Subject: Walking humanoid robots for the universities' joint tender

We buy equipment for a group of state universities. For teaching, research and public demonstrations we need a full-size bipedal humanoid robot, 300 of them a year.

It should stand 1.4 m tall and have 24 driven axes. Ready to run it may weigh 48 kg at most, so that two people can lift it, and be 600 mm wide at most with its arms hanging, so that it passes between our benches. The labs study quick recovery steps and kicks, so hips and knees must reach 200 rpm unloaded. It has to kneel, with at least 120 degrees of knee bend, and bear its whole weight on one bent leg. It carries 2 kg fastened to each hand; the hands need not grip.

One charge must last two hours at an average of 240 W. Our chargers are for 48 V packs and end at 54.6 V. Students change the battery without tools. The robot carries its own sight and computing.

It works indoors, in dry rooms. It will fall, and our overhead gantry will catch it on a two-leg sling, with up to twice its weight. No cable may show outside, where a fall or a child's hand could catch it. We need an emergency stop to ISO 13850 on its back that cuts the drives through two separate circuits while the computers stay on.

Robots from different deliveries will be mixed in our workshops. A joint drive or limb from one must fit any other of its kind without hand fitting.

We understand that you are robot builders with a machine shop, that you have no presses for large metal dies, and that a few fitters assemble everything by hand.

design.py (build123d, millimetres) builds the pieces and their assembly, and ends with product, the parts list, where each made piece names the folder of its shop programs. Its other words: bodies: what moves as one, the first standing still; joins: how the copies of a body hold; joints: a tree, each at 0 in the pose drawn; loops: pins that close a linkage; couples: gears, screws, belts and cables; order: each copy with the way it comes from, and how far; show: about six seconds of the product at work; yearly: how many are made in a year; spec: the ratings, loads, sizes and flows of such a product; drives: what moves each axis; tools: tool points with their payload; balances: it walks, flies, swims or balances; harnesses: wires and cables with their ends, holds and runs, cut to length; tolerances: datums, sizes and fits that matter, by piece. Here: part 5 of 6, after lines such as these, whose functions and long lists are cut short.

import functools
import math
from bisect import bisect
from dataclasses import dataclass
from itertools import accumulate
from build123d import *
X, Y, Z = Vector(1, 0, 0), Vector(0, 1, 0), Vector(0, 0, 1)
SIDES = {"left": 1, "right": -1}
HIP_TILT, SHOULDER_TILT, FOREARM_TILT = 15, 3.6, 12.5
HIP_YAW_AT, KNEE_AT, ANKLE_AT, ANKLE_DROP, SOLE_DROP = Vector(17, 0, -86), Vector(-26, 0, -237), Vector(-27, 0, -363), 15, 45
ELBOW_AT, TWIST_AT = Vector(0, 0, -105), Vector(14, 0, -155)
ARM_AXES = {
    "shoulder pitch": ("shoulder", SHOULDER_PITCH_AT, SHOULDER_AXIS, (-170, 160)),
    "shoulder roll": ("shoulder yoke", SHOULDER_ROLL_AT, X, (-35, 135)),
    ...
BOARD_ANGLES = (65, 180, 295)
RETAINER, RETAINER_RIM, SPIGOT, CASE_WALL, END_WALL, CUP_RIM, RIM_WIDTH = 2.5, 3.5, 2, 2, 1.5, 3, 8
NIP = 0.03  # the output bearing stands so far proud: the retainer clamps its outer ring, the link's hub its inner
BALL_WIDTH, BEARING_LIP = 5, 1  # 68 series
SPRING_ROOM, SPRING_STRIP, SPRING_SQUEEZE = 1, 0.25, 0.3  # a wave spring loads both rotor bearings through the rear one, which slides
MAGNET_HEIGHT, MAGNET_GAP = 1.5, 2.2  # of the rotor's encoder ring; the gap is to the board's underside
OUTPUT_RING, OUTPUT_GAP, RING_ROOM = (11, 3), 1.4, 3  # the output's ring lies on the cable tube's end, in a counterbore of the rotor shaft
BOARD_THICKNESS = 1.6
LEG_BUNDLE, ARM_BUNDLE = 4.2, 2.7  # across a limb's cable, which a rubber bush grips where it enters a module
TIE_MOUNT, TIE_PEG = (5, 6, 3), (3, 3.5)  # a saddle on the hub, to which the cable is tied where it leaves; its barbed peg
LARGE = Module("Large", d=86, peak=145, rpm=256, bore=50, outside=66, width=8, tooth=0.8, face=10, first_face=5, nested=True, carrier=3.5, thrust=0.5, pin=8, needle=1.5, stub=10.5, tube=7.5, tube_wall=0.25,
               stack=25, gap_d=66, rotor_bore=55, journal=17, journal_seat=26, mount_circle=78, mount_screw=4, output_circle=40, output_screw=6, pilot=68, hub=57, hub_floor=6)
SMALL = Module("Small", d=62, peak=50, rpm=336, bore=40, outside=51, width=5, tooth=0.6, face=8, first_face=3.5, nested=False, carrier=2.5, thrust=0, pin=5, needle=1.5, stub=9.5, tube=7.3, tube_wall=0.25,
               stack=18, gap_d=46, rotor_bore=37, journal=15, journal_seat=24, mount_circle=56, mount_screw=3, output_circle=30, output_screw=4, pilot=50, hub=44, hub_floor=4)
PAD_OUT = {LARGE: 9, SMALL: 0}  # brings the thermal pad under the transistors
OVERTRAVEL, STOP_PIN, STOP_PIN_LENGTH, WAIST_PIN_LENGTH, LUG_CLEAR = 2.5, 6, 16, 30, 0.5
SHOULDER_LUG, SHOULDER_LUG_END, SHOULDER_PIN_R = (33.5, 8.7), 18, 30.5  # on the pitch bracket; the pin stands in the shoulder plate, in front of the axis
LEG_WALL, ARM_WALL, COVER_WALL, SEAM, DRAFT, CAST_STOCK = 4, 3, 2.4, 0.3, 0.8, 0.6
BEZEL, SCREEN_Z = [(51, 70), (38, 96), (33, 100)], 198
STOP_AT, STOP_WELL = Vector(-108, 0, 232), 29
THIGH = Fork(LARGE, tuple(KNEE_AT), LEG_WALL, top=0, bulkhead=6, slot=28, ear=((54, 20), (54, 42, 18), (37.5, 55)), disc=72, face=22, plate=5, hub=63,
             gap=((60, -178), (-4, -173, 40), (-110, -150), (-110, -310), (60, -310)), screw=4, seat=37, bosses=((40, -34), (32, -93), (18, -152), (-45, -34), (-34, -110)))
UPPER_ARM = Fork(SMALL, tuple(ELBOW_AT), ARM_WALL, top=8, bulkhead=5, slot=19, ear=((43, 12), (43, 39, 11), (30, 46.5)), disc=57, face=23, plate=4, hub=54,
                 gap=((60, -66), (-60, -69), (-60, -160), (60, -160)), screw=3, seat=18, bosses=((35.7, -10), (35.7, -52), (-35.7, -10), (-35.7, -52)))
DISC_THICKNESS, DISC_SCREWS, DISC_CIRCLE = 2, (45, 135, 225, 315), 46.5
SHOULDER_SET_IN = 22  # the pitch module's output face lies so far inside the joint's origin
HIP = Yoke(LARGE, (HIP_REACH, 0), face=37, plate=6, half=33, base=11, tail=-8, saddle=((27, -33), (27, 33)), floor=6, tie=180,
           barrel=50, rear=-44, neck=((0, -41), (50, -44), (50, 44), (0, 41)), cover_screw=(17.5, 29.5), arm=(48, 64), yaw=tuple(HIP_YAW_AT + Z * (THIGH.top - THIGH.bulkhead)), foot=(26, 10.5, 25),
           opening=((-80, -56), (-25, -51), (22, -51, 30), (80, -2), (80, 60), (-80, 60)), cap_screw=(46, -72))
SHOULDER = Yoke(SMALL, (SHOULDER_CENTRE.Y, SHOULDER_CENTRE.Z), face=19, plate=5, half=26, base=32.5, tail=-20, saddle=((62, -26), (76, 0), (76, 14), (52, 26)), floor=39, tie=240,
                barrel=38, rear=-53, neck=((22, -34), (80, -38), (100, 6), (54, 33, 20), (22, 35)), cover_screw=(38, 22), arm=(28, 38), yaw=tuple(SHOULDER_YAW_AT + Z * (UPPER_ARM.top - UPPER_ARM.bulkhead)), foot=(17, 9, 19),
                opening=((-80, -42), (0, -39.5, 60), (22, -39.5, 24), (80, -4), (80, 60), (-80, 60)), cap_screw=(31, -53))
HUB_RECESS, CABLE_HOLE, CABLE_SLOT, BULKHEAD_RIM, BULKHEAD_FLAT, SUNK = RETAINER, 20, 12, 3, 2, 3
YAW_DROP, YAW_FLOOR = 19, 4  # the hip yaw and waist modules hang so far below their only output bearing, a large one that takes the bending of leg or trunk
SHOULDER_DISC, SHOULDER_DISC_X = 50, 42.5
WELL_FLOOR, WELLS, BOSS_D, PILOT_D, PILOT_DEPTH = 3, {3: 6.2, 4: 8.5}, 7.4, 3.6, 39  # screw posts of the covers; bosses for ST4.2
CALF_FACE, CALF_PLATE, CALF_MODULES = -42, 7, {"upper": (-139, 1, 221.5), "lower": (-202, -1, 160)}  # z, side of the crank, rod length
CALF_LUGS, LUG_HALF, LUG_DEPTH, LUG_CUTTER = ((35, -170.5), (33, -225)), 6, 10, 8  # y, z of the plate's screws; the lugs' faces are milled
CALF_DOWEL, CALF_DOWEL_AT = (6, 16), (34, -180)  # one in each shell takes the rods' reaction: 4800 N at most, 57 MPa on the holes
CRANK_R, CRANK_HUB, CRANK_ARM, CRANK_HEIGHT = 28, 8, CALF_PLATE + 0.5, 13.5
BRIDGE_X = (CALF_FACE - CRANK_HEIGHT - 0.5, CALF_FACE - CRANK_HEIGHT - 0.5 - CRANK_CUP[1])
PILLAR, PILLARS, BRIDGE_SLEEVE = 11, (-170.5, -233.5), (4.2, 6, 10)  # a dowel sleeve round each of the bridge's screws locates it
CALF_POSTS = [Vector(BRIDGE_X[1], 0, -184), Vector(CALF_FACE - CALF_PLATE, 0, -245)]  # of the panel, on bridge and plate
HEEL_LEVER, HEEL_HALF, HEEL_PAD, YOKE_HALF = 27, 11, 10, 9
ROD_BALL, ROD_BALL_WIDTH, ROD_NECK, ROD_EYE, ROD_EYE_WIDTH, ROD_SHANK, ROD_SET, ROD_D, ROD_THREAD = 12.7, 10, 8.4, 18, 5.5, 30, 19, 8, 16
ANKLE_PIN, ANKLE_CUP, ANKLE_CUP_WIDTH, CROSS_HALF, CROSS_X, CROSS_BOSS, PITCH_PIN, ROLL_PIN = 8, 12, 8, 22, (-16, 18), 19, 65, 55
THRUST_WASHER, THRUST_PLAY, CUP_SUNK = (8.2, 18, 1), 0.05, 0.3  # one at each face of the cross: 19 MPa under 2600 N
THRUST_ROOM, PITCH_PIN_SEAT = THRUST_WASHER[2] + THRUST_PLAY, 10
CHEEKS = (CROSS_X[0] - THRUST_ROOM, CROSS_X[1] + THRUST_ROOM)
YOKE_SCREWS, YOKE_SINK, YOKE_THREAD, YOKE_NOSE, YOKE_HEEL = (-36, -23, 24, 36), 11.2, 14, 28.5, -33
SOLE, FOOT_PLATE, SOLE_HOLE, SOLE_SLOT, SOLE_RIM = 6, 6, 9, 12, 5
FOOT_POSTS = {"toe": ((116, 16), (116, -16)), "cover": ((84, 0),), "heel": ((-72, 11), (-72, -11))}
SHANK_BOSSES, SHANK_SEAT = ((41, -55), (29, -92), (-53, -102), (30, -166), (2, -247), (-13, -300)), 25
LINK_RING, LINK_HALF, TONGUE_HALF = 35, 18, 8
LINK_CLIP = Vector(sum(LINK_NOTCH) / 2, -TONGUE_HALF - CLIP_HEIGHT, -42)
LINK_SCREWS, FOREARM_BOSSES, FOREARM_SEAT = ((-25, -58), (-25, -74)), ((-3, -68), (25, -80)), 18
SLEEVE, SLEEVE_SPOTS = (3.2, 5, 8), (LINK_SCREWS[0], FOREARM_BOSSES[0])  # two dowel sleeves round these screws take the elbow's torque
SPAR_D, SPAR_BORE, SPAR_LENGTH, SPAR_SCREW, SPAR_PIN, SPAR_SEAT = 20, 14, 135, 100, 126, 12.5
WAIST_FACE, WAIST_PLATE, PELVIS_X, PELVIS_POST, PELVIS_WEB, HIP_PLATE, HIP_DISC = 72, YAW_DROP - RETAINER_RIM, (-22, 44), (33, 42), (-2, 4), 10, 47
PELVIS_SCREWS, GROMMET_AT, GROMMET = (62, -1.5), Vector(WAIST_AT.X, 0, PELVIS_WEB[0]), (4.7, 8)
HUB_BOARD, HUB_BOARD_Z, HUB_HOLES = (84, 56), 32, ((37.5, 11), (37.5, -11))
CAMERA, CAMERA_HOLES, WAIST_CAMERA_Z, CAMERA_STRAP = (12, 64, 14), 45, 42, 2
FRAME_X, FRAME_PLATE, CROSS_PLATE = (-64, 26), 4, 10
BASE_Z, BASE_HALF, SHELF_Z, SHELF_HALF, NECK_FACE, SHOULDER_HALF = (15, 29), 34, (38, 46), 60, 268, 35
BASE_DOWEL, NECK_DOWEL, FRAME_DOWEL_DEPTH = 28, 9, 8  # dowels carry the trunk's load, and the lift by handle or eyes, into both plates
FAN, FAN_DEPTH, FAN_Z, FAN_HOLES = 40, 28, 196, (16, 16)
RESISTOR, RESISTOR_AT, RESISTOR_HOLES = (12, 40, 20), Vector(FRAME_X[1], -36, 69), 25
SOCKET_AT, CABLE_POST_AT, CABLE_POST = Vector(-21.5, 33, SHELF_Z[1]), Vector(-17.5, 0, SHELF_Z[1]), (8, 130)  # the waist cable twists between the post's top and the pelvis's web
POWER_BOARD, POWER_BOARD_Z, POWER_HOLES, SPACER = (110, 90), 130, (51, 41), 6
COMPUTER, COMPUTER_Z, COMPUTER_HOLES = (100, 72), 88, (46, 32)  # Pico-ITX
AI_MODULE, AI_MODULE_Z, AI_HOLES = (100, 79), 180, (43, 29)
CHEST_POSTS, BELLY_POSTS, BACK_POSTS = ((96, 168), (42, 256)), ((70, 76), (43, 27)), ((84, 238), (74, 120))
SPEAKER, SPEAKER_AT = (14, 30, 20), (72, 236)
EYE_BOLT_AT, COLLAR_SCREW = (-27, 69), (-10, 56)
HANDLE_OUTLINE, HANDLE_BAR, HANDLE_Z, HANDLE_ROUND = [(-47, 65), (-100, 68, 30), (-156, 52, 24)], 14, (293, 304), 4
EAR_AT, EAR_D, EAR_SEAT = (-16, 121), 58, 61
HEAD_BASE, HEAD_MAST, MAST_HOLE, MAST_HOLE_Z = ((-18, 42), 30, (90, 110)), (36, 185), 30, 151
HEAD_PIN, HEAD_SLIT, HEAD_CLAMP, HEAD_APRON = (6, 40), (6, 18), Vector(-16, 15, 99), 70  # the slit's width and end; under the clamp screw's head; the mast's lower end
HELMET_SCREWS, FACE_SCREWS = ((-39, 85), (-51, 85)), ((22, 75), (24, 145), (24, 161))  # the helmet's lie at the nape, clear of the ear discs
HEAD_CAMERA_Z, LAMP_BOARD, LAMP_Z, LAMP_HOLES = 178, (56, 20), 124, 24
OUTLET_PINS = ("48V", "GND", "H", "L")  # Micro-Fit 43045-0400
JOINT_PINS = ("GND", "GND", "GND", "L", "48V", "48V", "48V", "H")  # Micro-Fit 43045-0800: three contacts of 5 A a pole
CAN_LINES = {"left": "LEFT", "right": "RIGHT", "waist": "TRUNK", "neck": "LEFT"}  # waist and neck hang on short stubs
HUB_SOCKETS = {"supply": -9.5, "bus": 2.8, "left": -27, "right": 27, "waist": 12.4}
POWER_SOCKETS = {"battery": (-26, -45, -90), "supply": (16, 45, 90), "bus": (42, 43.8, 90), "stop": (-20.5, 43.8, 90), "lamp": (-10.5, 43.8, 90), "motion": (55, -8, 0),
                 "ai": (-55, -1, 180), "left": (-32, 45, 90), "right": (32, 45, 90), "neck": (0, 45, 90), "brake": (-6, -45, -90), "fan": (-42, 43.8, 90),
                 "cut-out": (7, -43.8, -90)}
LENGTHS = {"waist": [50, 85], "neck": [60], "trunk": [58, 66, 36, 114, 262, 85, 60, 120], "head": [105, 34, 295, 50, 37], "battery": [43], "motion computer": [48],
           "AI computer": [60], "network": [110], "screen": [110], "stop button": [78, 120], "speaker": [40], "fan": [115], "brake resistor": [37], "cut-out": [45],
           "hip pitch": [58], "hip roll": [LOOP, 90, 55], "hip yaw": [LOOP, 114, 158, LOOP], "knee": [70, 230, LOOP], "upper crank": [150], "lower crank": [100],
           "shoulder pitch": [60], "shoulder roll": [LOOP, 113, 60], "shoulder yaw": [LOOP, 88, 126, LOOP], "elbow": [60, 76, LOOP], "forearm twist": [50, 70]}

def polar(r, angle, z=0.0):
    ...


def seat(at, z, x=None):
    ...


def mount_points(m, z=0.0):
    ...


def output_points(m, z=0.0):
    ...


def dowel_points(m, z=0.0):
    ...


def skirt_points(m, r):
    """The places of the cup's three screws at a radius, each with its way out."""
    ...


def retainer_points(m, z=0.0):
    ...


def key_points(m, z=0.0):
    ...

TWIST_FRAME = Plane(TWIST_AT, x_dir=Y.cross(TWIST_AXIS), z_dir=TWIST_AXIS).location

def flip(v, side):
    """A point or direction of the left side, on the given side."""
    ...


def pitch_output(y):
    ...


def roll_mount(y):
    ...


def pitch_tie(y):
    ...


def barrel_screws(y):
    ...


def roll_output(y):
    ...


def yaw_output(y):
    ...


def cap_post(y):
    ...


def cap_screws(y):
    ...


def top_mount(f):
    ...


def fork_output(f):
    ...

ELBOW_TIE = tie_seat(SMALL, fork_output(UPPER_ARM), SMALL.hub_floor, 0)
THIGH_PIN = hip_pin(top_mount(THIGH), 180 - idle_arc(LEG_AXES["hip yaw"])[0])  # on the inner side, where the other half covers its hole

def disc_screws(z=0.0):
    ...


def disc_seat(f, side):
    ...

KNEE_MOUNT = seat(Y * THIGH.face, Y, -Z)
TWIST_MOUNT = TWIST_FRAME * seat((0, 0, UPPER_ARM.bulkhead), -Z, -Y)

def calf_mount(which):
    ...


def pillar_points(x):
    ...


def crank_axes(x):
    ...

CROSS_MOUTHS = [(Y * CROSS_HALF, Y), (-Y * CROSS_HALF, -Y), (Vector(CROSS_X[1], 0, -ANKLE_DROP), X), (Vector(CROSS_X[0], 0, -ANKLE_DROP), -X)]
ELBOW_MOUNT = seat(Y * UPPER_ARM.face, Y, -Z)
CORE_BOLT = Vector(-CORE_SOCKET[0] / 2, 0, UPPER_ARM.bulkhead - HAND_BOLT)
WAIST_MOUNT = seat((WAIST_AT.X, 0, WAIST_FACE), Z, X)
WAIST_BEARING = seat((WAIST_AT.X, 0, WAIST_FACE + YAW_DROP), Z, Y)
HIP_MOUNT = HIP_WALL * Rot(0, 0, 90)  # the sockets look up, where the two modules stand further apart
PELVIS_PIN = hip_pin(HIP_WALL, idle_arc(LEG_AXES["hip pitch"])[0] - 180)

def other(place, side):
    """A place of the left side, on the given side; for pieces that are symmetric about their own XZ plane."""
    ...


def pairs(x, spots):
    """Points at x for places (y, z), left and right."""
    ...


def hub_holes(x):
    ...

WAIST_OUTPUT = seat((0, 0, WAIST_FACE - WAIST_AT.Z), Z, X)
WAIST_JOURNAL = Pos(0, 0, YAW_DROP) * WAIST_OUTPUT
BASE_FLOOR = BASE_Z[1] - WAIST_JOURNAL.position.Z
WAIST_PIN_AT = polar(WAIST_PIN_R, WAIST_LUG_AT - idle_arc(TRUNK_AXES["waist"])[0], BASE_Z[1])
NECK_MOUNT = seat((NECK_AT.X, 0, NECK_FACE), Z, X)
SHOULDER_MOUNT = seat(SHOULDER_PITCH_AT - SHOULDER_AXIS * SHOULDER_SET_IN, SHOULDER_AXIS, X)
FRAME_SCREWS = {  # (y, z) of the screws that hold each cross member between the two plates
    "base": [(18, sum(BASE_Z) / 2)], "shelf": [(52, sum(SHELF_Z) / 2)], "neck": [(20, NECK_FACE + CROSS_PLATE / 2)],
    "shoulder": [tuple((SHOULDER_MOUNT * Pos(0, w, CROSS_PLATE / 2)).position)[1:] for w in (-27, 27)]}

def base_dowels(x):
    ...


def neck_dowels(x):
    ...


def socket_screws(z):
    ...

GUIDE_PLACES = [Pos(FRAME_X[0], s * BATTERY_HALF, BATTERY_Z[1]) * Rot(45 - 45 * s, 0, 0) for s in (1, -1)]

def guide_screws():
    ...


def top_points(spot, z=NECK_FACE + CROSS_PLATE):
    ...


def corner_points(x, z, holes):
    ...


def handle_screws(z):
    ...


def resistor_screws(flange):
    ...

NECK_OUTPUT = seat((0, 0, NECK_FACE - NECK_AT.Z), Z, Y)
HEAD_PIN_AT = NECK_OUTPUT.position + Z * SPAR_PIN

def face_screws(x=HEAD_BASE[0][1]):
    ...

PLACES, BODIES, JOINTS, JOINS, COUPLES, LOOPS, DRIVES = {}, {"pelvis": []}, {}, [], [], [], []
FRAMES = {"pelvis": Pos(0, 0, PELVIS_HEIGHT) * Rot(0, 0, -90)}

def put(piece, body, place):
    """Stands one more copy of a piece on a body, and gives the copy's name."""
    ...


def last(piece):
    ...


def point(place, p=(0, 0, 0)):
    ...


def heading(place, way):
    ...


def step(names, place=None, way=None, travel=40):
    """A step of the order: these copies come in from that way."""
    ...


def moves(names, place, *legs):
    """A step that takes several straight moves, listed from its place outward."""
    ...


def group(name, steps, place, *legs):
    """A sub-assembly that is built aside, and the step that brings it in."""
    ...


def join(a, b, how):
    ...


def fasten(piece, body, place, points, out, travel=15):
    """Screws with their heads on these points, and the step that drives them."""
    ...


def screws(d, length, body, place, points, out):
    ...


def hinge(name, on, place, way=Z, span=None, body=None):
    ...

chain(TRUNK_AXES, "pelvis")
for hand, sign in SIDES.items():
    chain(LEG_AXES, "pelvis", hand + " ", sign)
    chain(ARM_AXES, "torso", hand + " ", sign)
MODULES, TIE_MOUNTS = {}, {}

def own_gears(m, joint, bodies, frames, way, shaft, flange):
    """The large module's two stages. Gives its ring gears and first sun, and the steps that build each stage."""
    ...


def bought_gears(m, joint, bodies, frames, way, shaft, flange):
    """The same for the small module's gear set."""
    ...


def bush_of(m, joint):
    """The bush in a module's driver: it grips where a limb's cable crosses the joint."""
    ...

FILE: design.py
def build_module(m, joint, case, place, driven, drive=None, bearing=True):
    """Stands a whole module with its housing at place on the body case, and its carrier at driven on the joint's other body.
    Gives the steps that build it. Without a bearing of its own it has a spacer, and its dowels go in while the carrier lies on the press."""
    axis = JOINTS[joint]
    output = axis["moves"] if case == axis["on"] else axis["on"]
    way = round(Vector(axis["axis"]).dot(Plane(place).z_dir)) * (1 if case == axis["on"] else -1)
    mark = (place.inverse() * driven * Pos(X)).position
    turn = math.degrees(math.atan2(mark.Y, mark.X))

    def frames(rate, depth=0, planet=None, spin=0, orbit=m.orbit):
        """The place of what turns rate times as far as the output, or of a planet on it."""
        where = place * Rot(0, 0, rate * turn) * Pos(0, 0, -depth)
        return where if planet is None else where * Rot(0, 0, planet) * Pos(orbit, 0) * Rot(0, 0, spin * rate * turn)

    part = lambda piece, body, depth=0: put(f"{m.name} {piece}", body, frames(body == output, depth))
    front, rear = (lambda names, travel=m.back: step(names, place, Z, travel)), (lambda names, travel=m.back: step(names, place, -Z, travel))
    motor, middle = f"{joint} rotor", f"{joint} carrier"
    hinge(motor, case, frames(0, m.front_ball), Z * way)
    hinge(middle, case, frames(0, m.carrier_top), Z * way)
    shell, cup, cap, stack, coils = (part(p, case) for p in ("housing", "motor cup", "retainer", "stator", "windings"))
    shaft, magnets, flange, tube = part("rotor shaft", motor), part("rotor", motor), part("output carrier", output), part("cable tube", output)
    rollers = [part("roller outer", case, m.race), part("roller inner", output, m.race)] if bearing else []
    balls = [[part("ball outer", case, d + BALL_WIDTH), part("ball inner", motor, d + BALL_WIDTH)] for d in (m.front_ball, m.rear_ball)]
    fast_magnet, slow_magnet = part("rotor magnet", motor, m.back - MAGNET_GAP), part("output magnet", output, m.back - OUTPUT_GAP)
    board, bush = (put(piece, case, frames(0, m.back) * Rot(180, 0, 0)) for piece in (f"{m.name} driver", bush_of(m, joint)))
    spring = part("wave spring", case, m.rear_ball + BALL_WIDTH + SPRING_ROOM)
    pad = put("Thermal pad", case, frames(0, m.floor + END_WALL) * Pos(PAD_OUT[m], 0))
    rings, sun, first, second = (own_gears if m is LARGE else bought_gears)(m, joint, (case, output, middle, motor), frames, way, shaft, flange)
    liners = [part("thrust plate", case, m.wall), *rings] if m.thrust else rings
    keys = [put("Ring key", case, place * Pos(p)) for p in key_points(m, -m.shoulder)]
    for pair in (*((key, shell) for key in keys), *zip(rollers, (shell, flange)), (balls[0][1], shaft), (balls[1][1], shaft), (tube, flange), (bush, board)):
        join(*pair, "press")
    for pair in (*((liner, shell) for liner in liners), (balls[0][0], shell), (stack, cup), (magnets, shaft), (fast_magnet, shaft), (slow_magnet, tube), (pad, cup)):
        join(*pair, "glue")
    join(coils, board, "solder")
    DRIVES.append({"joint": joint, "by": [coils, magnets], "rated": round(m.peak / 3), "peak": m.peak, "speed": m.rpm * 6, "brake": False, **(drive or {})})
    MODULES[joint] = (m, PLACES[f"{m.name} driver"][-1], board, bush)
    dowels = [] if bearing else [hub_dowels(m, f"{m.name} output carrier")]
    return [
        step(shell), rear(keys, 15), *map(front, liners),
        *group(motor, [step(shaft), front([magnets, sun]), front(balls[0], 20), rear(balls[1], 15)], place, -Z * 40),
        *group(f"{joint} cup", [step(cup), front([spring, stack, coils])], place, -Z * 40),
        *(fasten("Cup screw", case, place, [p], out) for p, out in skirt_points(m, m.r - 0.1)),
        *first, *group(f"{joint} second stage", [step(flange), *dowels, *second, rear(tube)], place, Z * 70),
        front(rollers or put("Yaw spacer", case, frames(0, m.race)), 15), front(part("shim", case, RETAINER - NIP), 10),
        front(cap, 10), fasten("Retainer screw", case, place, retainer_points(m, -0.1), Z),
        rear([fast_magnet, slow_magnet, pad], 10), rear(board, 10), rear(bush, 10),
        screws(2.5, 6, case, place, [polar(m.rim_r, a, -m.back - BOARD_THICKNESS) for a in BOARD_ANGLES], -Z)]


def mount_screws(m, body, place, plate):
    """The screws that draw a module against a plate of that thickness."""
    length = next(n for n in (12, 16, 20) if n >= plate + RETAINER_RIM + 1.4 * m.mount_screw)
    return screws(m.mount_screw, length, body, place, mount_points(m, plate), Z)


def output_screws(m, body, place, floor=None):
    """The screws that draw a link's hub onto a module's output."""
    floor = floor or m.hub_floor
    length = next(n for n in (10, 16, 25, 30, 45, 50) if n >= floor + 1.5 * m.output_screw)
    return screws(m.output_screw, length, body, place, output_points(m, floor), Z)


def hub_dowels(m, piece):
    """The dowels in the last copy of a carrier or journal."""
    host, place = last(piece), PLACES[piece][-1]
    body = next(name for name, members in BODIES.items() if host in members)
    return pressed(f"{m.name} dowel", host, body, place, dowel_points(m, -m.dowel_depth), Z)


def pressed(piece, host, body, place, points, out):
    """Pins that stand on the floors of their holes, and the step that presses them in."""
    pins = fasten(piece, body, place, points, out)
    for pin in pins["put"]:
        join(pin, host, "press")
    return pins


class Link:
    """A body with its frame; what it is given for the left side, it stands on its own side."""

    def __init__(self, body, side=1, inner=Location()):
        self.body, self.side, self.frame = body, side, FRAMES[body] * other(inner, side)

    def at(self, place):
        return self.frame * other(place, self.side)

    def put(self, piece, place=Location()):
        """A piece whose name begins in lower case is made left and right."""
        return put(piece if piece[0].isupper() else f"{'Left' if self.side > 0 else 'Right'} {piece}", self.body, self.at(place))

    def moves(self, names, *legs):
        return moves(names, self.frame, *(flip(leg, self.side) for leg in legs))

    def fit(self, piece, *legs, place=Location()):
        """Stands a piece, and gives the step that brings it in."""
        return self.moves(self.put(piece, place), *legs)

    def bond(self, piece, onto, leg, place=Location(), how="glue"):
        name = self.put(piece, place)
        join(name, onto, how)
        return self.moves(name, leg)

    def group(self, name, steps, *legs):
        return group(name, steps, self.frame, *(flip(leg, self.side) for leg in legs))

    def screws(self, d, length, points, out):
        return screws(d, length, self.body, self.frame, [flip(p, self.side) for p in points], flip(out, self.side))

    def fasten(self, piece, points, out):
        return fasten(piece, self.body, self.frame, [flip(p, self.side) for p in points], flip(out, self.side))

    def cover_screws(self, posts, out, piece="Screw M3x8"):
        """Screws on the floors of a cover's wells."""
        return self.fasten(piece, [Vector(p) + out * WELL_FLOOR for p in posts], out)

    def module(self, m, joint, mount, plate, driven, *legs, drive=None, bearing=True):
        """Builds a module, brings it in (straight along its axis, or off its spigot and along legs) and screws it to this link."""
        back, proud = -Plane(mount).z_dir, SPIGOT if bearing else 2 * m.hub_floor - m.dowel_depth
        steps = build_module(m, joint, self.body, self.at(mount), driven, drive, bearing)
        steps = [*self.group(joint, steps, back * (proud + 0.3 if legs else 70), *legs), mount_screws(m, self.body, self.at(mount), plate)]
        return [*steps, hub_dowels(m, f"{m.name} output carrier")] if bearing else steps

    def tie_mount(self, joint, host, place):
        """Presses the mount into a hub, to which the cable through that joint is tied."""
        fitted = self.bond("Tie mount", host, Plane(place).z_dir * 8, place, "press")
        TIE_MOUNTS[joint] = (fitted["put"][0], self.at(place))
        return fitted

    def stop_pin(self, host, place, piece="Stop pin", travel=25):
        """Presses a stop pin in along its own axis."""
        return self.bond(piece, host, Plane(place).z_dir * travel, place, "press")

    def hub(self, m, output, floor=None):
        return output_screws(m, self.body, self.at(output), floor)


def crank_angle(mount, heel, length, start):
    """The crank's angle at which its ball lies a rod's length from the ball on the heel."""
    miss = lambda angle: ((mount * Pos(polar(CRANK_R, angle, CRANK_HEIGHT + ROD_BALL_WIDTH / 2))).position - heel).length - length
    low, high = sorted((start - 80, start + 80), key=miss)
    for _ in range(50):
        low, high = (low, (low + high) / 2) if miss((low + high) / 2) > 0 else ((low + high) / 2, high)
    return low


def ankle_drive(hand, which, shank, foot):
    """One ankle module with its crank and rod: the steps for the module, and for the rod."""
    _, outward, length = CALF_MODULES[which]
    name, rod_name, mount = f"{hand} {which} crank", f"{hand} {which} rod", shank.at(calf_mount(which))
    heel = seat((-HEEL_LEVER, outward * (HEEL_HALF + ROD_BALL_WIDTH / 2), ANKLE_DROP), Y * outward, X)
    FRAMES[name] = mount * Rot(0, 0, crank_angle(mount, foot.at(heel).position, length, 90 * shank.side * outward))
    crank, ball = Link(name), Pos(CRANK_R, 0, CRANK_HEIGHT + ROD_BALL_WIDTH / 2)
    top, bottom = crank.at(ball), foot.at(heel)
    up = (top.position - bottom.position).normalized()
    eyes = [seat(end.position, way, way.cross(Plane(end).z_dir).cross(way)) for end, way in ((top, up), (bottom, -up))]
    hinge(name, shank.body, mount)
    JOINTS[rod_name] = {"name": rod_name, "type": "ball", "on": name, "moves": rod_name, "at": point(top), "axis": heading(top, Z), "range": [-20, 20]}
    LOOPS.append({"between": [rod_name, foot.body], "type": "ball", "at": point(bottom), "axis": heading(bottom, Z)})
    own, twin, lever = ("pitch", "roll", HEEL_LEVER) if outward > 0 else ("roll", "pitch", HEEL_HALF + ROD_BALL_WIDTH / 2)
    peak = 2 * SMALL.peak * lever / CRANK_R  # both modules drive either axis; each is listed under one, with the torque of the pair
    drive = {"joint": f"{hand} ankle {own}", "with": f"{hand} ankle {twin}", "peak": int(peak), "rated": int(peak / 3)}
    bar, balls, ends = put(f"{which.capitalize()} rod", rod_name, eyes[0]), [crank.put("Rod end ball", ball), foot.put("Rod end ball", heel)], []
    for k, (eye, inner) in enumerate(zip(eyes, balls), 1):
        nut = put("Lock nut", rod_name, eye * Pos(0, 0, -ROD_SET))
        ends += group(f"{rod_name} end {k}", [step([put("Rod end", rod_name, eye), inner]), step(nut, eye, -Z, 15)], eye, Z * 15)
    arm = crank.put("Ankle crank")
    return ([*shank.module(SMALL, name, calf_mount(which), CALF_PLATE - SUNK, crank.frame, drive=drive),
             *crank.group(f"{name} and pin", [step(arm), crank.bond("Crank pin", arm, -Z * 25, Pos(CRANK_R, 0), "press"), crank.bond("Crank journal", arm, Z * 20, how="press")], Z * 20),
             crank.hub(SMALL, Location())],
            [*crank.group(rod_name, [step(bar), *ends], Z * 14), crank.fasten("Pin nut", [ball.position + Z * (ROD_BALL_WIDTH / 2)], Z)])


def crank_bridge(hand, shank, plate):
    """The steps that set the bridge, with its two bearings, over both cranks."""
    bridge = shank.put("Crank bridge")
    cups = [shank.bond("Crank bearing", bridge, -X * 15, seat(p, X), "press") for p in crank_axes(BRIDGE_X[1])]
    return [pressed("Bridge sleeve", plate, shank.body, shank.frame, pillar_points(BRIDGE_X[0] + BRIDGE_SLEEVE[2] / 2), -X),
            *shank.group(f"{hand} crank bridge", [step(bridge), *cups], -X * 20), shank.screws(4, 25, pillar_points(BRIDGE_X[1]), -X)]


def build_foot(cross, foot):
    plate, yoke, block_ = foot.put("Foot plate"), foot.put("Ankle yoke"), cross.put("Ankle cross")
    under = SOLE - SOLE_DROP
    return [step(plate), foot.bond("Sole", plate, -Z * 10), foot.moves(yoke, Z * 20), foot.fasten("Foot screw", [(x, 0, under) for x in YOKE_SCREWS], -Z),
            *(foot.bond("Thrust washer", yoke, way * 8, seat(X * x, way)) for x, way in zip(CHEEKS, (X, -X))),
            *foot.group(cross.body, [step(block_), *(cross.bond("Ankle bearing", block_, way * 12, seat(at - way * CUP_SUNK, -way), "press") for at, way in CROSS_MOUTHS)], Z * 50),
            foot.bond("Roll pin", yoke, X * 60, seat(X * YOKE_NOSE, -X), "press"), *(foot.fit(piece, Z * 90) for piece in ("Toe cap", "Heel cap")), foot.fit("Foot cover", Z * 90),
            foot.fasten("Tapping screw", [(*p, under) for spots in FOOT_POSTS.values() for p in spots], -Z)]


def yoke_covers(y, kind, link):
    """The two halves of the cap on a roll bracket."""
    return [link.fit(f"{kind} rear cap", -X * 90), link.cover_screws([cap_post(y)], -X), link.fit(f"{kind} front cap", X * 80), link.cover_screws(cap_screws(y), -X, "Tapping screw")]


def close_fork(f, kind, link, length):
    return [link.fit(f"inner {kind}", -Y * 40), link.screws(f.screw, length, [(x, -f.seat, z) for x, z in f.bosses], -Y)]


def outer_bearing(link, case, top, turning, face):
    """The steps that set a journal and a large bearing into case, over a small module, and close them in."""
    journal, race = turning.put("Yaw journal", face), Pos(0, 0, -LARGE.race)
    rollers = [link.put("Large roller outer", top * race), turning.put("Large roller inner", face * race)]
    for pair in zip(rollers, (case, journal)):
        join(*pair, "press")
    return [link.moves(journal, Z * 25), link.moves(rollers, Z * 15), link.fit("Large shim", Z * 10, place=top * Pos(0, 0, NIP - RETAINER)),
            link.fit("Large retainer", Z * 10, place=top), fasten("Retainer screw", link.body, link.at(top), retainer_points(LARGE, -0.1), Z)]


def hip_yaw(joint, yoke, thigh):
    """Module and bearing go into the thigh as one cartridge; then the roll bracket is screwed on through the journal."""
    top, face, drop = top_mount(THIGH), yaw_output(HIP), Pos(0, 0, -YAW_DROP)
    case = thigh.put("Yaw housing", top)
    cartridge = [step(case), *thigh.module(SMALL, joint, top * drop * Rot(0, 0, 90), YAW_FLOOR, yoke.at(face * drop), bearing=False), *outer_bearing(thigh, case, top, yoke, face)]
    return [*thigh.group(f"{joint} cartridge", cartridge, -Z * (SPIGOT + 0.3), -Y * 100), mount_screws(LARGE, thigh.body, thigh.at(top), THIGH.bulkhead),
            hub_dowels(SMALL, "Yaw journal"), yoke.fit("Hip roll bracket", Z * 30), yoke.hub(SMALL, face * drop, HIP.foot[2] + YAW_DROP)]

def build_leg(hand, side, pelvis):
    """The steps that put the hip pitch module into the pelvis, and those that build the leg onto it."""
    hip = Link(f"{hand} hip", side, Rot(-HIP_TILT, 0, 0))
    yoke, thigh, shank, cross, foot = (Link(f"{hand} {link}", side) for link in ("hip yoke", "thigh", "shank", "ankle", "foot"))
    flank = Link(pelvis.body, side)
    pitch = [flank.stop_pin("Pelvis frame-1", PELVIS_PIN), *flank.module(LARGE, f"{hand} hip pitch", HIP_MOUNT, HIP_PLATE - 4, hip.at(pitch_output(HIP)), X * 100)]
    upper = [hip.fit("Hip pitch bracket", Y * 30, place=Rot(90 - 90 * side, 0, 0)), hip.hub(LARGE, pitch_output(HIP)),
             hip.tie_mount(f"{hand} hip pitch", last("Hip pitch bracket"), pitch_tie(HIP)),
             *hip.module(LARGE, f"{hand} hip roll", roll_mount(HIP), HIP.plate, yoke.at(roll_output(HIP)))]
    leg = [step(thigh.put("outer thigh")), thigh.stop_pin(f"{hand.capitalize()} outer thigh-1", THIGH_PIN), *hip_yaw(f"{hand} hip yaw", yoke, thigh)]
    outer = shank.put("outer shank")
    lower = [step(outer), *shank.module(LARGE, f"{hand} knee", KNEE_MOUNT, THIGH.plate, thigh.at(fork_output(THIGH)))]
    modules, rods = zip(*(ankle_drive(hand, which, shank, foot) for which in CALF_MODULES))
    heel = lambda way: [flip((-HEEL_LEVER, way * (HEEL_HALF + ROD_BALL_WIDTH), ANKLE_DROP), side)]
    heels = [fasten("Heel bolt", foot.body, foot.frame, heel(1), Y * side, 55), fasten("Pin nut", foot.body, foot.frame, heel(-1), -Y * side)]
    lugs = lambda way: shank.screws(4, 12, [(CALF_FACE - CALF_PLATE + SUNK + 0.5, way * y, z) for y, z in CALF_LUGS], -X)
    plate, inner = shank.put("Calf plate"), shank.put("inner shank")
    washer = lambda half, way: shank.bond("Thrust washer", half, -Y * (8 * way), seat(ANKLE_AT + Y * (way * (CROSS_HALF + THRUST_ROOM)), -Y * way))
    dowels = [shank.bond("Calf dowel", half, -X * 40, seat(p, -X), "press") for half, p in zip((outer, inner), pairs(CALF_FACE - CALF_PLATE + CALF_DOWEL[1], [CALF_DOWEL_AT]))]
    lower += [*shank.group(f"{hand} calf", [step(plate), *modules[0], *modules[1], *crank_bridge(hand, shank, plate), *rods[0]], -Y * 90), dowels[0], lugs(1),
              washer(outer, 1), shank.bond("Pitch pin", outer, -Y * 20, seat(ANKLE_AT + Y * (PITCH_PIN / 2), -Y), "press"),
              *shank.group(foot.body, build_foot(cross, foot), -Y * 90), *shank.group(f"{hand} inner shell", [step(inner), washer(inner, -1)], -Y * 60),
              dowels[1], shank.screws(4, 35, [(x, -SHANK_SEAT, z) for x, z in SHANK_BOSSES], -Y), lugs(-1), *rods[1], *heels,
              shank.fit("Calf panel", -X * 50), shank.cover_screws(CALF_POSTS, -X)]
    leg += [*shank.group(shank.body, lower, -Y * 80), thigh.hub(LARGE, fork_output(THIGH))]
    leg += close_fork(THIGH, "thigh", thigh, 50)
    for half, way in (("outer", 1), ("inner", -1)):
        disc, seal = (thigh.put(piece, disc_seat(THIGH, way)) for piece in ("Knee disc", "Knee O-ring"))
        for host in (disc, f"{hand.capitalize()} {half} thigh-1"):
            join(seal, host, "press")
        leg += thigh.group(f"{hand} {half} knee disc", [step(disc), thigh.moves(seal, -Y * (10 * way))], Y * (10 * way))
    return pitch, [*upper, *yoke.group(f"{hand} leg", leg, X * 100), yoke.hub(LARGE, roll_output(HIP)), hip.fit("hip barrel", -X * 110),
                   hip.cover_screws(barrel_screws(HIP), -X), *yoke_covers(HIP, "hip", yoke)]


def build_arm(hand, side):
    """The steps that build the shoulder plate with its module, and those that build the arm onto it."""
    torso, shoulder = Link("torso", side), Link(f"{hand} shoulder", side, Rot(SHOULDER_TILT, 0, 0) * Pos(0, -SHOULDER_SET_IN))
    yoke, arm, forearm = (Link(f"{hand} {link}", side) for link in ("shoulder yoke", "upper arm", "forearm"))
    wrist, stem = Link(f"{hand} hand", side, Pos(-TWIST_AT) * TWIST_FRAME), TWIST_FRAME.inverse() * TWIST_MOUNT * Rot(0, 0, 180)
    plate = torso.put("Shoulder plate", SHOULDER_MOUNT)
    pitch = [step(plate), torso.stop_pin(plate, SHOULDER_MOUNT * Pos(SHOULDER_PIN_R, 0)),
             *torso.module(SMALL, f"{hand} shoulder pitch", SHOULDER_MOUNT, CROSS_PLATE - SUNK, shoulder.at(pitch_output(SHOULDER)))]
    upper = [shoulder.fit("shoulder pitch bracket", Y * 40), shoulder.hub(SMALL, pitch_output(SHOULDER), SHOULDER.floor),
             shoulder.tie_mount(f"{hand} shoulder pitch", f"{hand.capitalize()} shoulder pitch bracket-1", pitch_tie(SHOULDER)),
             *shoulder.module(SMALL, f"{hand} shoulder roll", roll_mount(SHOULDER), SHOULDER.plate, yoke.at(roll_output(SHOULDER)))]
    limb = [step(arm.put("outer upper arm")), *arm.module(SMALL, f"{hand} shoulder yaw", top_mount(UPPER_ARM), UPPER_ARM.bulkhead, yoke.at(yaw_output(SHOULDER)), -Y * 70),
            yoke.fit("shoulder roll bracket", Z * 30), yoke.hub(SMALL, yaw_output(SHOULDER), SHOULDER.foot[2])]
    link = forearm.put("elbow link")
    elbow = [step(link), *forearm.module(SMALL, f"{hand} elbow", ELBOW_MOUNT, UPPER_ARM.plate, arm.at(fork_output(UPPER_ARM))),
             forearm.bond("Arm clip", link, -Y * 10, seat(LINK_CLIP, Z, -Y)),
             pressed("Dowel sleeve", link, forearm.body, forearm.frame, [flip((x, TONGUE_HALF - SLEEVE[2] / 2, z), side) for x, z in SLEEVE_SPOTS], Y * side)]
    spar, fist, core = wrist.put("Spar", stem), wrist.put("hand"), wrist.put("Hand core", Rot(0, 0, 90 - 90 * side))
    join(fist, core, "overmould")
    lower = [step(forearm.put("outer forearm")), *forearm.module(SMALL, f"{hand} forearm twist", TWIST_MOUNT, UPPER_ARM.bulkhead, wrist.at(stem), -Y * 70),
             *forearm.group(f"{hand} elbow link", elbow, -Y * 70), forearm.screws(3, 25, [(x, -TONGUE_HALF, z) for x, z in LINK_SCREWS], -Y),
             forearm.fit("inner forearm", -Y * 50), *(forearm.screws(3, length, [(x, -FOREARM_SEAT, z)], -Y) for (x, z), length in zip(FOREARM_BOSSES, (35, 25))),
             wrist.moves(spar, -Z * 20), wrist.hub(SMALL, stem), wrist.fit("wrist cone", -Z * 140),
             wrist.screws(3, 6, [(0, SPAR_SEAT, UPPER_ARM.bulkhead - SPAR_SCREW)], Y),
             *wrist.group(f"{hand} fist", [step(core), wrist.moves(fist, -Z * 60)], -Z * 30), wrist.screws(4, 30, [CORE_BOLT], -X)]
    limb += [*forearm.group(forearm.body, lower, -Y * 70), arm.hub(SMALL, fork_output(UPPER_ARM)), arm.tie_mount(f"{hand} elbow", f"{hand.capitalize()} outer upper arm-1", ELBOW_TIE)]
    limb += close_fork(UPPER_ARM, "upper arm", arm, 25)
    for way in (1, -1):
        place = disc_seat(UPPER_ARM, way)
        limb += [arm.fit("Elbow disc", Y * (10 * way), place=place), arm.fasten("Disc screw", [point(place, p) for p in disc_screws(DISC_THICKNESS)], Y * way)]
    return pitch, [*upper, *yoke.group(f"{hand} arm", limb, X * 60), yoke.hub(SMALL, roll_output(SHOULDER)), shoulder.fit("shoulder barrel", -X * 100),
                   shoulder.cover_screws(barrel_screws(SHOULDER), -X), *yoke_covers(SHOULDER, "shoulder", yoke),
                   yoke.bond("Shoulder disc", f"{hand.capitalize()} shoulder front cap-1", X * 10, seat(X * SHOULDER_DISC_X, X))]


def build_head(head):
    front, half, face = HEAD_BASE[0][1], HEAD_BASE[1], head.put("Face shell")
    bracket, spar = head.put("Head bracket"), last("Spar")
    join(bracket, spar, "clamp")
    inside = [step(bracket), head.fit("Depth camera", X * 20, place=Pos(front, 0, HEAD_CAMERA_Z)), head.screws(3, 10, pairs(HEAD_MAST[0], [(CAMERA_HOLES / 2, HEAD_CAMERA_Z)]), -X),
              head.fit("Lamp board", X * 20, place=seat((front, 0, LAMP_Z), X, Y)), head.screws(3, 6, pairs(front + BOARD_THICKNESS, [(LAMP_HOLES, LAMP_Z)]), X)]
    steps = [*head.group("head bracket", inside, Z * 30), head.bond("Head pin", spar, Y * 55, seat(HEAD_PIN_AT - Y * (HEAD_PIN[1] / 2), Y), "press"), head.screws(5, 30, [HEAD_CLAMP], Y),
             *head.group("face", [step(face), *(head.bond(piece, face, X * 70) for piece in ("Visor", "Brow window", "Eye strip"))], X * 100), head.fasten("Tapping screw", face_screws(HEAD_MAST[0]), -X)]
    for hand, side in SIDES.items():
        cheek = Link(head.body, side)
        steps += [cheek.fit("helmet", Y * 35, -X * 120), cheek.cover_screws([(x, half, z) for x, z in HELMET_SCREWS], Y),
                  cheek.bond("Ear disc", f"{hand.capitalize()} helmet-1", Y * 10, seat((EAR_AT[0], EAR_SEAT, EAR_AT[1]), Y))]
    return steps


def build_torso(torso, head, shoulders):
    """The frame, with three modules and the electronics."""
    ahead, behind = FRAME_X[1] + FRAME_PLATE, FRAME_X[0] - FRAME_PLATE
    plate, spots = torso.put("Front plate"), [spot for some in FRAME_SCREWS.values() for spot in some]
    dowels = lambda host, at: [pressed("Large dowel", host, torso.body, torso.frame, at(x - way * FRAME_DOWEL_DEPTH), X * way) for x, way in zip(FRAME_X, (-1, 1))]
    neck = [step(torso.put("Neck plate")), *dowels("Neck plate-1", neck_dowels), *torso.module(SMALL, "neck", NECK_MOUNT, CROSS_PLATE - SUNK, head.at(NECK_OUTPUT))]
    shelf = [step(torso.put("Battery shelf")), torso.fit("Battery socket", Z * 20, place=Pos(SOCKET_AT)), torso.screws(3, 10, socket_screws(4), Z),
             torso.fasten("Cable post", [CABLE_POST_AT], Z)]
    board_x = FRAME_X[1] - SPACER
    front = [step(plate), torso.moves([torso.put("Spacer", seat(p, X)) for p in corner_points(board_x, POWER_BOARD_Z, POWER_HOLES)], -X * 10),
             torso.fit("Power board", -X * 20, place=seat((board_x, 0, POWER_BOARD_Z), -X, -Y)), torso.screws(3, 12, corner_points(board_x - BOARD_THICKNESS, POWER_BOARD_Z, POWER_HOLES), -X)]
    for piece, z, holes in (("Motion computer", COMPUTER_Z, COMPUTER_HOLES), ("AI computer", AI_MODULE_Z, AI_HOLES)):
        front += [torso.fit(piece, X * 20, place=Pos(ahead, 0, z)), torso.screws(3, 12, corner_points(ahead + SPACER + BOARD_THICKNESS, z, holes), X)]
    front += [torso.bond("Speaker", plate, X * 10, Pos(p)) for p in pairs(ahead, [SPEAKER_AT])]
    front += [torso.fit("Brake resistor", -X * 20, place=Pos(RESISTOR_AT)), torso.screws(3, 6, resistor_screws(2), -X)]
    back = [step(torso.put("Back plate")), torso.moves([torso.put("Battery guide", place) for place in GUIDE_PLACES], X * 10), torso.screws(3, 12, guide_screws(), -X),
            torso.fit("Fan", -X * 20, place=seat((behind, 0, FAN_Z), -X, Y)), torso.screws(3, 35, corner_points(behind - FAN_DEPTH, FAN_Z, FAN_HOLES), -X)]
    return [torso.fit("Torso base", Z * 30), torso.stop_pin("Torso base-1", Pos(WAIST_PIN_AT - Z * WAIST_PIN_LENGTH), "Waist stop pin", WAIST_PIN_LENGTH + 5),
            torso.hub(SMALL, WAIST_OUTPUT, YAW_DROP + BASE_FLOOR), *dowels("Torso base-1", base_dowels), *torso.group("front plate", front, X * 40),
            *(s for name, steps in (("shelf", shelf), ("neck plate", neck), *shoulders) for s in torso.group(name, steps, -X * 100)),
            torso.screws(4, 12, pairs(ahead, spots), X), *torso.group("back plate", back, -X * 60), torso.screws(4, 12, pairs(behind, spots), -X),
            head.fit("Spar", Z * 20, place=NECK_OUTPUT), head.hub(SMALL, NECK_OUTPUT)]


def dress_torso(torso, head_steps, arm_steps):
    top, chest, back = NECK_FACE + CROSS_PLATE, torso.put("Chest shell"), torso.put("Back shell")
    belly, battery, stop = torso.put("Belly shell"), torso.put("Battery"), seat(STOP_AT, -X, Y)
    join(battery, "Back plate-1", "snap")
    return [torso.fit("Neck collar", Z * 140), torso.cover_screws(top_points(COLLAR_SCREW), Z),
            *torso.group("chest", [step(chest), torso.bond("Screen", chest, -X * 30, seat(Z * SCREEN_Z, X, Y))], X * 140), torso.moves(belly, X * 130),
            torso.fasten("Tapping screw", pairs(FRAME_X[1], CHEST_POSTS + BELLY_POSTS), -X),
            torso.bond("Chest panel", chest, X * 30), torso.bond("Chest inset", chest, X * 30), *(Link("torso", s).bond("grille", chest, X * 60) for s in (1, -1)),
            *arm_steps,
            *torso.group("back", [step(back), torso.fit("Stop button", -X * 30, place=stop), torso.fit("Stop button nut", X * 30, place=stop * Pos(0, 0, -COVER_WALL - 3))], -X * 110),
            torso.cover_screws(pairs(FRAME_X[0] - FRAME_PLATE, BACK_POSTS), -X),
            torso.moves([torso.put("Eye bolt", Pos(p)) for p in top_points(EYE_BOLT_AT, top)], Z * 30),
            torso.fit("Handle", Z * 30), torso.screws(6, 30, handle_screws(HANDLE_Z[1] - 5), Z), *head_steps, torso.moves(battery, -X * 100)]


def build_robot():
    pelvis, torso, head = Link("pelvis"), Link("torso"), Link("head")
    (back, front), legs, arms = PELVIS_X, [build_leg(hand, side, pelvis) for hand, side in SIDES.items()], [build_arm(*s) for s in SIDES.items()]
    camera = [step(pelvis.put("Camera strap", seat((front, 0, WAIST_CAMERA_Z), X, Y))), pelvis.fit("Depth camera", X * 20, place=Pos(front + CAMERA_STRAP, 0, WAIST_CAMERA_Z)),
              pelvis.screws(3, 6, pairs(front, [(CAMERA_HOLES / 2, WAIST_CAMERA_Z)]), -X)]
    order = [step(pelvis.put("Pelvis frame")), pelvis.bond("Cable grommet", "Pelvis frame-1", -Z * 15, Pos(GROMMET_AT), "press"),
             *legs[0][0], *legs[1][0], *pelvis.module(SMALL, "waist", WAIST_MOUNT, YAW_FLOOR, torso.at(WAIST_OUTPUT), X * 80, bearing=False),
             *outer_bearing(pelvis, "Pelvis frame-1", WAIST_BEARING, torso, WAIST_JOURNAL), mount_screws(LARGE, pelvis.body, pelvis.at(WAIST_BEARING), 0), hub_dowels(SMALL, "Yaw journal"),
             pelvis.fit("Hub board", -X * 20, place=seat((back, 0, HUB_BOARD_Z), -X, -Y)), pelvis.screws(3, 8, hub_holes(back - BOARD_THICKNESS), -X),
             *pelvis.group("waist camera", camera, X * 20), pelvis.screws(3, 8, pairs(front + CAMERA_STRAP, [(HUB_HOLES[0][0], WAIST_CAMERA_Z)]), X), *legs[0][1], *legs[1][1],
             *build_torso(torso, head, [(f"{hand} shoulder plate", arm[0]) for hand, arm in zip(SIDES, arms)])]
    for name, pane_, x, way in (("Pelvis front cover", "Waist window", front, X), ("Pelvis rear cover", "Pelvis lamp lens", back, -X)):
        cover = pelvis.put(name)
        order += [*pelvis.group(name, [step(cover), pelvis.bond(pane_, cover, way * 20)], way * 90), pelvis.cover_screws(pairs(x, [PELVIS_SCREWS]), way)]
    return [*order, *dress_torso(torso, build_head(head), arms[0][1] + arms[1][1])]


ORDER = build_robot()


# ======================================================================== Wiring
# Battery 48 V (54.6 V full) -> 30 A fuse -> two motor switches in series -> 48 V motor rail. Its branches, with mean current, fuse and wire:
# hub 9 A (20, 2 mm2), from there a leg 4 A (15, three AWG20 and three contacts a pole to its end) and the waist 0.7 A; an arm 1.5 A and the neck 0.3 A (5, AWG20).
# For half a second the controller gives both legs 30 A each, or one leg 40 A (a knee's peak torque at half speed), and an arm 12 A.
# Main, hub and leg fuses are time-lag cartridges that melt at 16000, 5500 and 1800 A2s; such a burst puts 4100, 1850 and 800 through them.
# Each contact of the stop button opens one motor switch; the computers stay on. What the battery won't take back goes into the braking resistor,
# behind a fuse of its own and a second switch, which the resistor's thermal cut-out or the controller opens.
# Two converters of 12 V, 5 A: one for the motion computer and the power board's logic alone (2.2 A), one for the AI computer with all
# that it feeds (cameras through their coax, screen by USB, speakers), the fan and the eye lamp (3.3 A).
# Each motor and its two encoders sit on their own driver, which takes 48 V and CAN from the driver before it. There are no brakes;
# a leg's drivers short their motors' windings when the 48 V goes.
# Each limb, and the trunk, is a CAN FD line of its own with a terminator at both ends.

HARNESSES, OPEN_SIDE = [], {}
DRIVER_LOOP = [(14, 13, 6), (18, 8, 7), (15, 1.5, 8), (8, 0, 8.5), (2, 0, 7)]  # from behind a driver's plug to its bush
USB_D, COAX_D, NETWORK_D, CAMERA_SOCKET = 2, 1.13, 2.6, 13  # the trunk's bundle is 4.7 across, and fills 48% of the waist's tube


def points(link, *spots):
    return [point(link.frame, flip(p, link.side)) for p in spots]


def hold(link, at, along, **how):
    return {**how, "at": points(link, at)[0], "along": heading(link.frame, flip(along, link.side))}


def unit_end(link, copy, plug, at, out, row):
    return {"on": copy, "by": plug, "at": point(link.frame, at), "out": heading(link.frame, out), "row": heading(link.frame, row)}


def coax_end(link, copy, at, out, leaves):
    return {**unit_end(link, copy, "U.FL", at, out, out.cross(leaves)), "exit": heading(link.frame, leaves)}


def board_end(piece, sockets, name):
    way = polar(1, sockets[name][2] if piece == "Power board" else -90)
    return {"board": f"{piece}-1", "ref": f"J{list(sockets).index(name) + 1}", "out": heading(PLACES[piece][0], way), "keyed": "label"}


def driver_end(joint, side):
    _, top, board, _ = MODULES[joint]
    return {"board": board, "ref": "J1" if side > 0 else "J2", "out": heading(top, X), "keyed": "both sockets are alike"}


def open_lead(joint, toward, **words):
    """The driver's socket that lies nearest to a point, and the point behind its plug."""
    behind = lambda side: point(MODULES[joint][1], flip(DRIVER_LOOP[0], side))
    side = OPEN_SIDE[joint] = min((1, -1), key=lambda s: math.dist(behind(s), toward))
    return driver_end(joint, side) | words, [behind(side)]


def bore_lead(joint, **words):
    """The driver's other socket, and the way from it through the gripping bush and the module's tube to the output face."""
    (m, top, _, bush), side = MODULES[joint], -OPEN_SIDE[joint]
    grip = {"by": bush, "at": point(top, Z), "along": heading(top, -Z), **words}
    return {**driver_end(joint, side), "fitted_in_place": True, **words}, [*(point(top, flip(p, side)) for p in DRIVER_LOOP), grip, *(point(top, -Z * (m.back * k / 3)) for k in (1, 2, 3))]


def hub_tie(joint, bundle):
    """The hold on the far side of that joint."""
    mount, place = TIE_MOUNTS[joint]
    return {"tie": mount, "at": point(place, Z * (TIE_MOUNT[2] + bundle / 2 + 0.1)), "along": heading(place, X)}


def harness(name, after, ends, runs, wires, holds=None, cables=(), twisted=()):
    """runs: names of ends and holds, with the points between them; twisted."""
    lengths, laid = iter(LENGTHS[name.removeprefix("left ").removeprefix("right ")]), []
    for k, run in enumerate(runs):
        via = [x for stop in run[:-1] for x in ((stop, next(lengths)) if isinstance(stop, str) else (stop,))] + run[-1:]
        laid.append({"via": via, "cover": "twisted"} if k in twisted else via)
    HARNESSES.append({"name": name, "after": after, "ends": ends, "holds": holds or {}, "runs": laid, "wires": wires, "cables": list(cables)})


def data_cable(size, d, cores, a, b):
    """Four cores (net, colour, amps), twisted under a screen."""
    return {"kind": f"4x{size} screened robot cable", "d": d, "from": a, "to": b, "cores": [[net, str(pin), str(pin), colour, amps] for pin, (net, colour, amps) in enumerate(cores, 1)]}


def coax(a, b):
    return {"kind": "torsion micro coax", "d": COAX_D, "from": a, "to": b, "amps": 0.2}


def usb(a="a", b="b"):
    return data_cable(0.05, USB_D, [("+5V", "red", 0.4), ("USB_N", "white", 0.05), ("USB_P", "green", 0.05), ("GND", "black", 0.4)], a, b)


def wires(cores, a="a", b="b"):
    return [[net, f"{a}.{pin}", f"{b}.{pin}", size, amps] for pin, (net, size, amps) in enumerate(cores, 1)]


def pair(first, second):
    return [(first, "AWG28 flex PTFE yellow", 0.05), (second, "AWG28 flex PTFE green", 0.05)]


def supply(rail, size, amps):
    return [(rail, f"{size} red", amps), ("GND", f"{size} black", amps)]


def jumper(name, after, start, way, end, amps, branch=None, strands=1):
    """48 V and CAN from one socket to the next; way: points and holds; branch: the fused outlet that it starts at; strands: wires a pole."""
    holds, run = {}, []
    for stop in (*start[1], *way, *end[1][::-1]):
        if isinstance(stop, dict):
            holds[key := f"hold{len(holds) + 1}"] = stop
        run.append(key if isinstance(stop, dict) else stop)
    rail, line = (f"{branch.upper()}_48V>+48V", f"{CAN_LINES[branch]}_{{0}}>CAN_{{0}}") if branch else ("+48V", "CAN_{0}")
    cores = supply(rail, "AWG20 flex PTFE", round(amps / strands, 2)) + pair(*map(line.format, "HL"))
    pins = lambda layout, role: [k for k, has in enumerate(layout, 1) if has == role][-strands:]
    first = OUTLET_PINS if branch and strands == 1 else JOINT_PINS
    laid = [[net, f"a.{a}", f"b.{b}", size, load] for role, (net, size, load) in zip(OUTLET_PINS, cores) for a, b in zip(pins(first, role), pins(JOINT_PINS, role))]
    harness(name, after, {"a": start[0], "b": end[0]}, [["a", *run, "b"]], laid, holds, twisted=[0])

def wire_leg(hand, side):
    pelvis, hip = Link("pelvis", side), Link(f"{hand} hip", side, Rot(-HIP_TILT, 0, 0))
    yoke, thigh, shank = (Link(f"{hand} {link}", side) for link in ("hip yoke", "thigh", "shank"))
    pitch, roll, yaw, knee, upper, lower = (f"{hand} {joint}" for joint in ("hip pitch", "hip roll", "hip yaw", "knee", "upper crank", "lower crank"))
    lead = {joint: open_lead(joint, *points(link, p)) for joint, link, p in (
        (pitch, pelvis, (-20, 0, 0)), (roll, hip, (-30, 50, 20)), (yaw, thigh, (-20, 0, -89)), (knee, shank, (20, -40, 0)), (upper, shank, (20, -20, -120)), (lower, shank, (20, 20, -190)))}
    lead[pitch][0]["after"] = MODULES[pitch][2]  # plugged on the bench
    heavy = functools.partial(jumper, strands=3)
    heavy(pitch, "Hub board-1", (board_end("Hub board", HUB_SOCKETS, hand), []), points(pelvis, (-27.5, 25, -12), (-23, 18, -17), (-12, 15, -17), (-2, 14, -21)), lead[pitch], 4, hand)
    heavy(roll, f"@{roll}", bore_lead(pitch), [*points(hip, (-2.5, 6.5, 0), (-10, 11, 0)), hub_tie(pitch, LEG_BUNDLE), *points(hip, (-31, 14, 1), (-33, 22, 5), (-31, 34, 12))], lead[roll], 3.2)
    bracket = f"Hip roll bracket-{1 if side > 0 else 2}"
    heavy(yaw, bracket, bore_lead(roll, after=f"@{hand} leg"), [*points(yoke, (46, 0, 0), (54, 1, -8)), hold(yoke, (56, 3.8, -36), -Z, tie=bracket),
                                                                *points(yoke, (53, 2, -52), (45, 0, -59), (26, 0, -59), (18, 0, -67), (17, 0, -80))], bore_lead(yaw, after=MODULES[yaw][2]), 2.8)
    heavy(knee, f"@{hand} shank", lead[yaw], [*points(thigh, (-14, 22, -94), (-14, 13, -102), (-18, 5, -108), (-25, 11, -110)), hold(thigh, (-25.6, 25, -110), Y, tie=f"{hand.capitalize()} outer thigh-1"),
                                              *points(thigh, (-20, 39, -122), (-8, 38, -160), (-7, 37, -188), (-22, 41, -202), (-26, 42, -212), (-26, 42, -226), (-26, 38, -234), (-26, 30, -237))], bore_lead(knee), 2.5)
    heavy(upper, f"@{hand} calf", lead[knee], points(shank, (6, -42, -33), (0, -35, -45), (0, -25, -47.5), (2, -15, -57), (12, -11, -95)), lead[upper], 1.2)
    heavy(lower, f"@{lower}", (bore_lead(upper)[0], []), points(shank, (17, 16, -125), (16, 26, -122), (15, 31, -135), (16, 24, -165)), lead[lower], 0.6)


def wire_arm(hand, side):
    torso, shoulder = Link("torso", side), Link(f"{hand} shoulder", side, Rot(SHOULDER_TILT, 0, 0) * Pos(0, -SHOULDER_SET_IN))
    yoke, arm, forearm = (Link(f"{hand} {link}", side) for link in ("shoulder yoke", "upper arm", "forearm"))
    pitch, roll, yaw, elbow, twist = (f"{hand} {joint}" for joint in ARM_AXES)
    lead = {joint: open_lead(joint, *points(link, p)) for joint, link, p in (
        (pitch, torso, (0, 50, 180)), (roll, shoulder, (-40, 70, 0)), (yaw, arm, (-20, 0, -60)), (elbow, forearm, (-20, -30, 0)), (twist, forearm, (-20, 0, -95)))}
    jumper(pitch, f"@{hand} shoulder plate", (board_end("Power board", POWER_SOCKETS, hand), []), points(torso, (12, 35, 192), (2, 43, 196)), lead[pitch], 1.5, hand)
    jumper(roll, f"@{roll}", bore_lead(pitch, after=f"@{pitch}"),
           [*points(shoulder, (0, 32, 0), (-3.5, 41, -2)), hub_tie(pitch, ARM_BUNDLE), *points(shoulder, (-24, 45, -12), (-34, 50, -11), (-39, 60, -8))], lead[roll], 1.2)
    bracket = f"{hand.capitalize()} shoulder roll bracket-1"
    jumper(yaw, bracket, bore_lead(roll, after=f"@{hand} arm"), [*points(yoke, (26, 0, 0), (32, 3, -7)), hold(yoke, (33, 13.7, -21.9), (0, 18, -41.5), tie=bracket),
                                                                 *points(yoke, (31.5, 17, -37), (24, 18, -43), (9, 18, -43), (1, 18, -50))], bore_lead(yaw), 0.8)
    jumper(elbow, f"@{hand} forearm", lead[yaw], [*points(arm, (-9, 27, -60), (-1, 34, -73)), hub_tie(elbow, ARM_BUNDLE), *points(arm, (0, 28.5, -102))], bore_lead(elbow), 0.6)
    jumper(twist, f"@{hand} elbow link", lead[elbow], [*points(forearm, (-16, -33, -23), (-16, -25, -30), (-16, -15, -32)), hold(forearm, LINK_CLIP, -Z, by=f"Arm clip-{1 if side > 0 else 2}"),
                                                       *points(forearm, (-15, -12, -55), (-14, -14, -68), (-13, -21, -84))], lead[twist], 0.2)
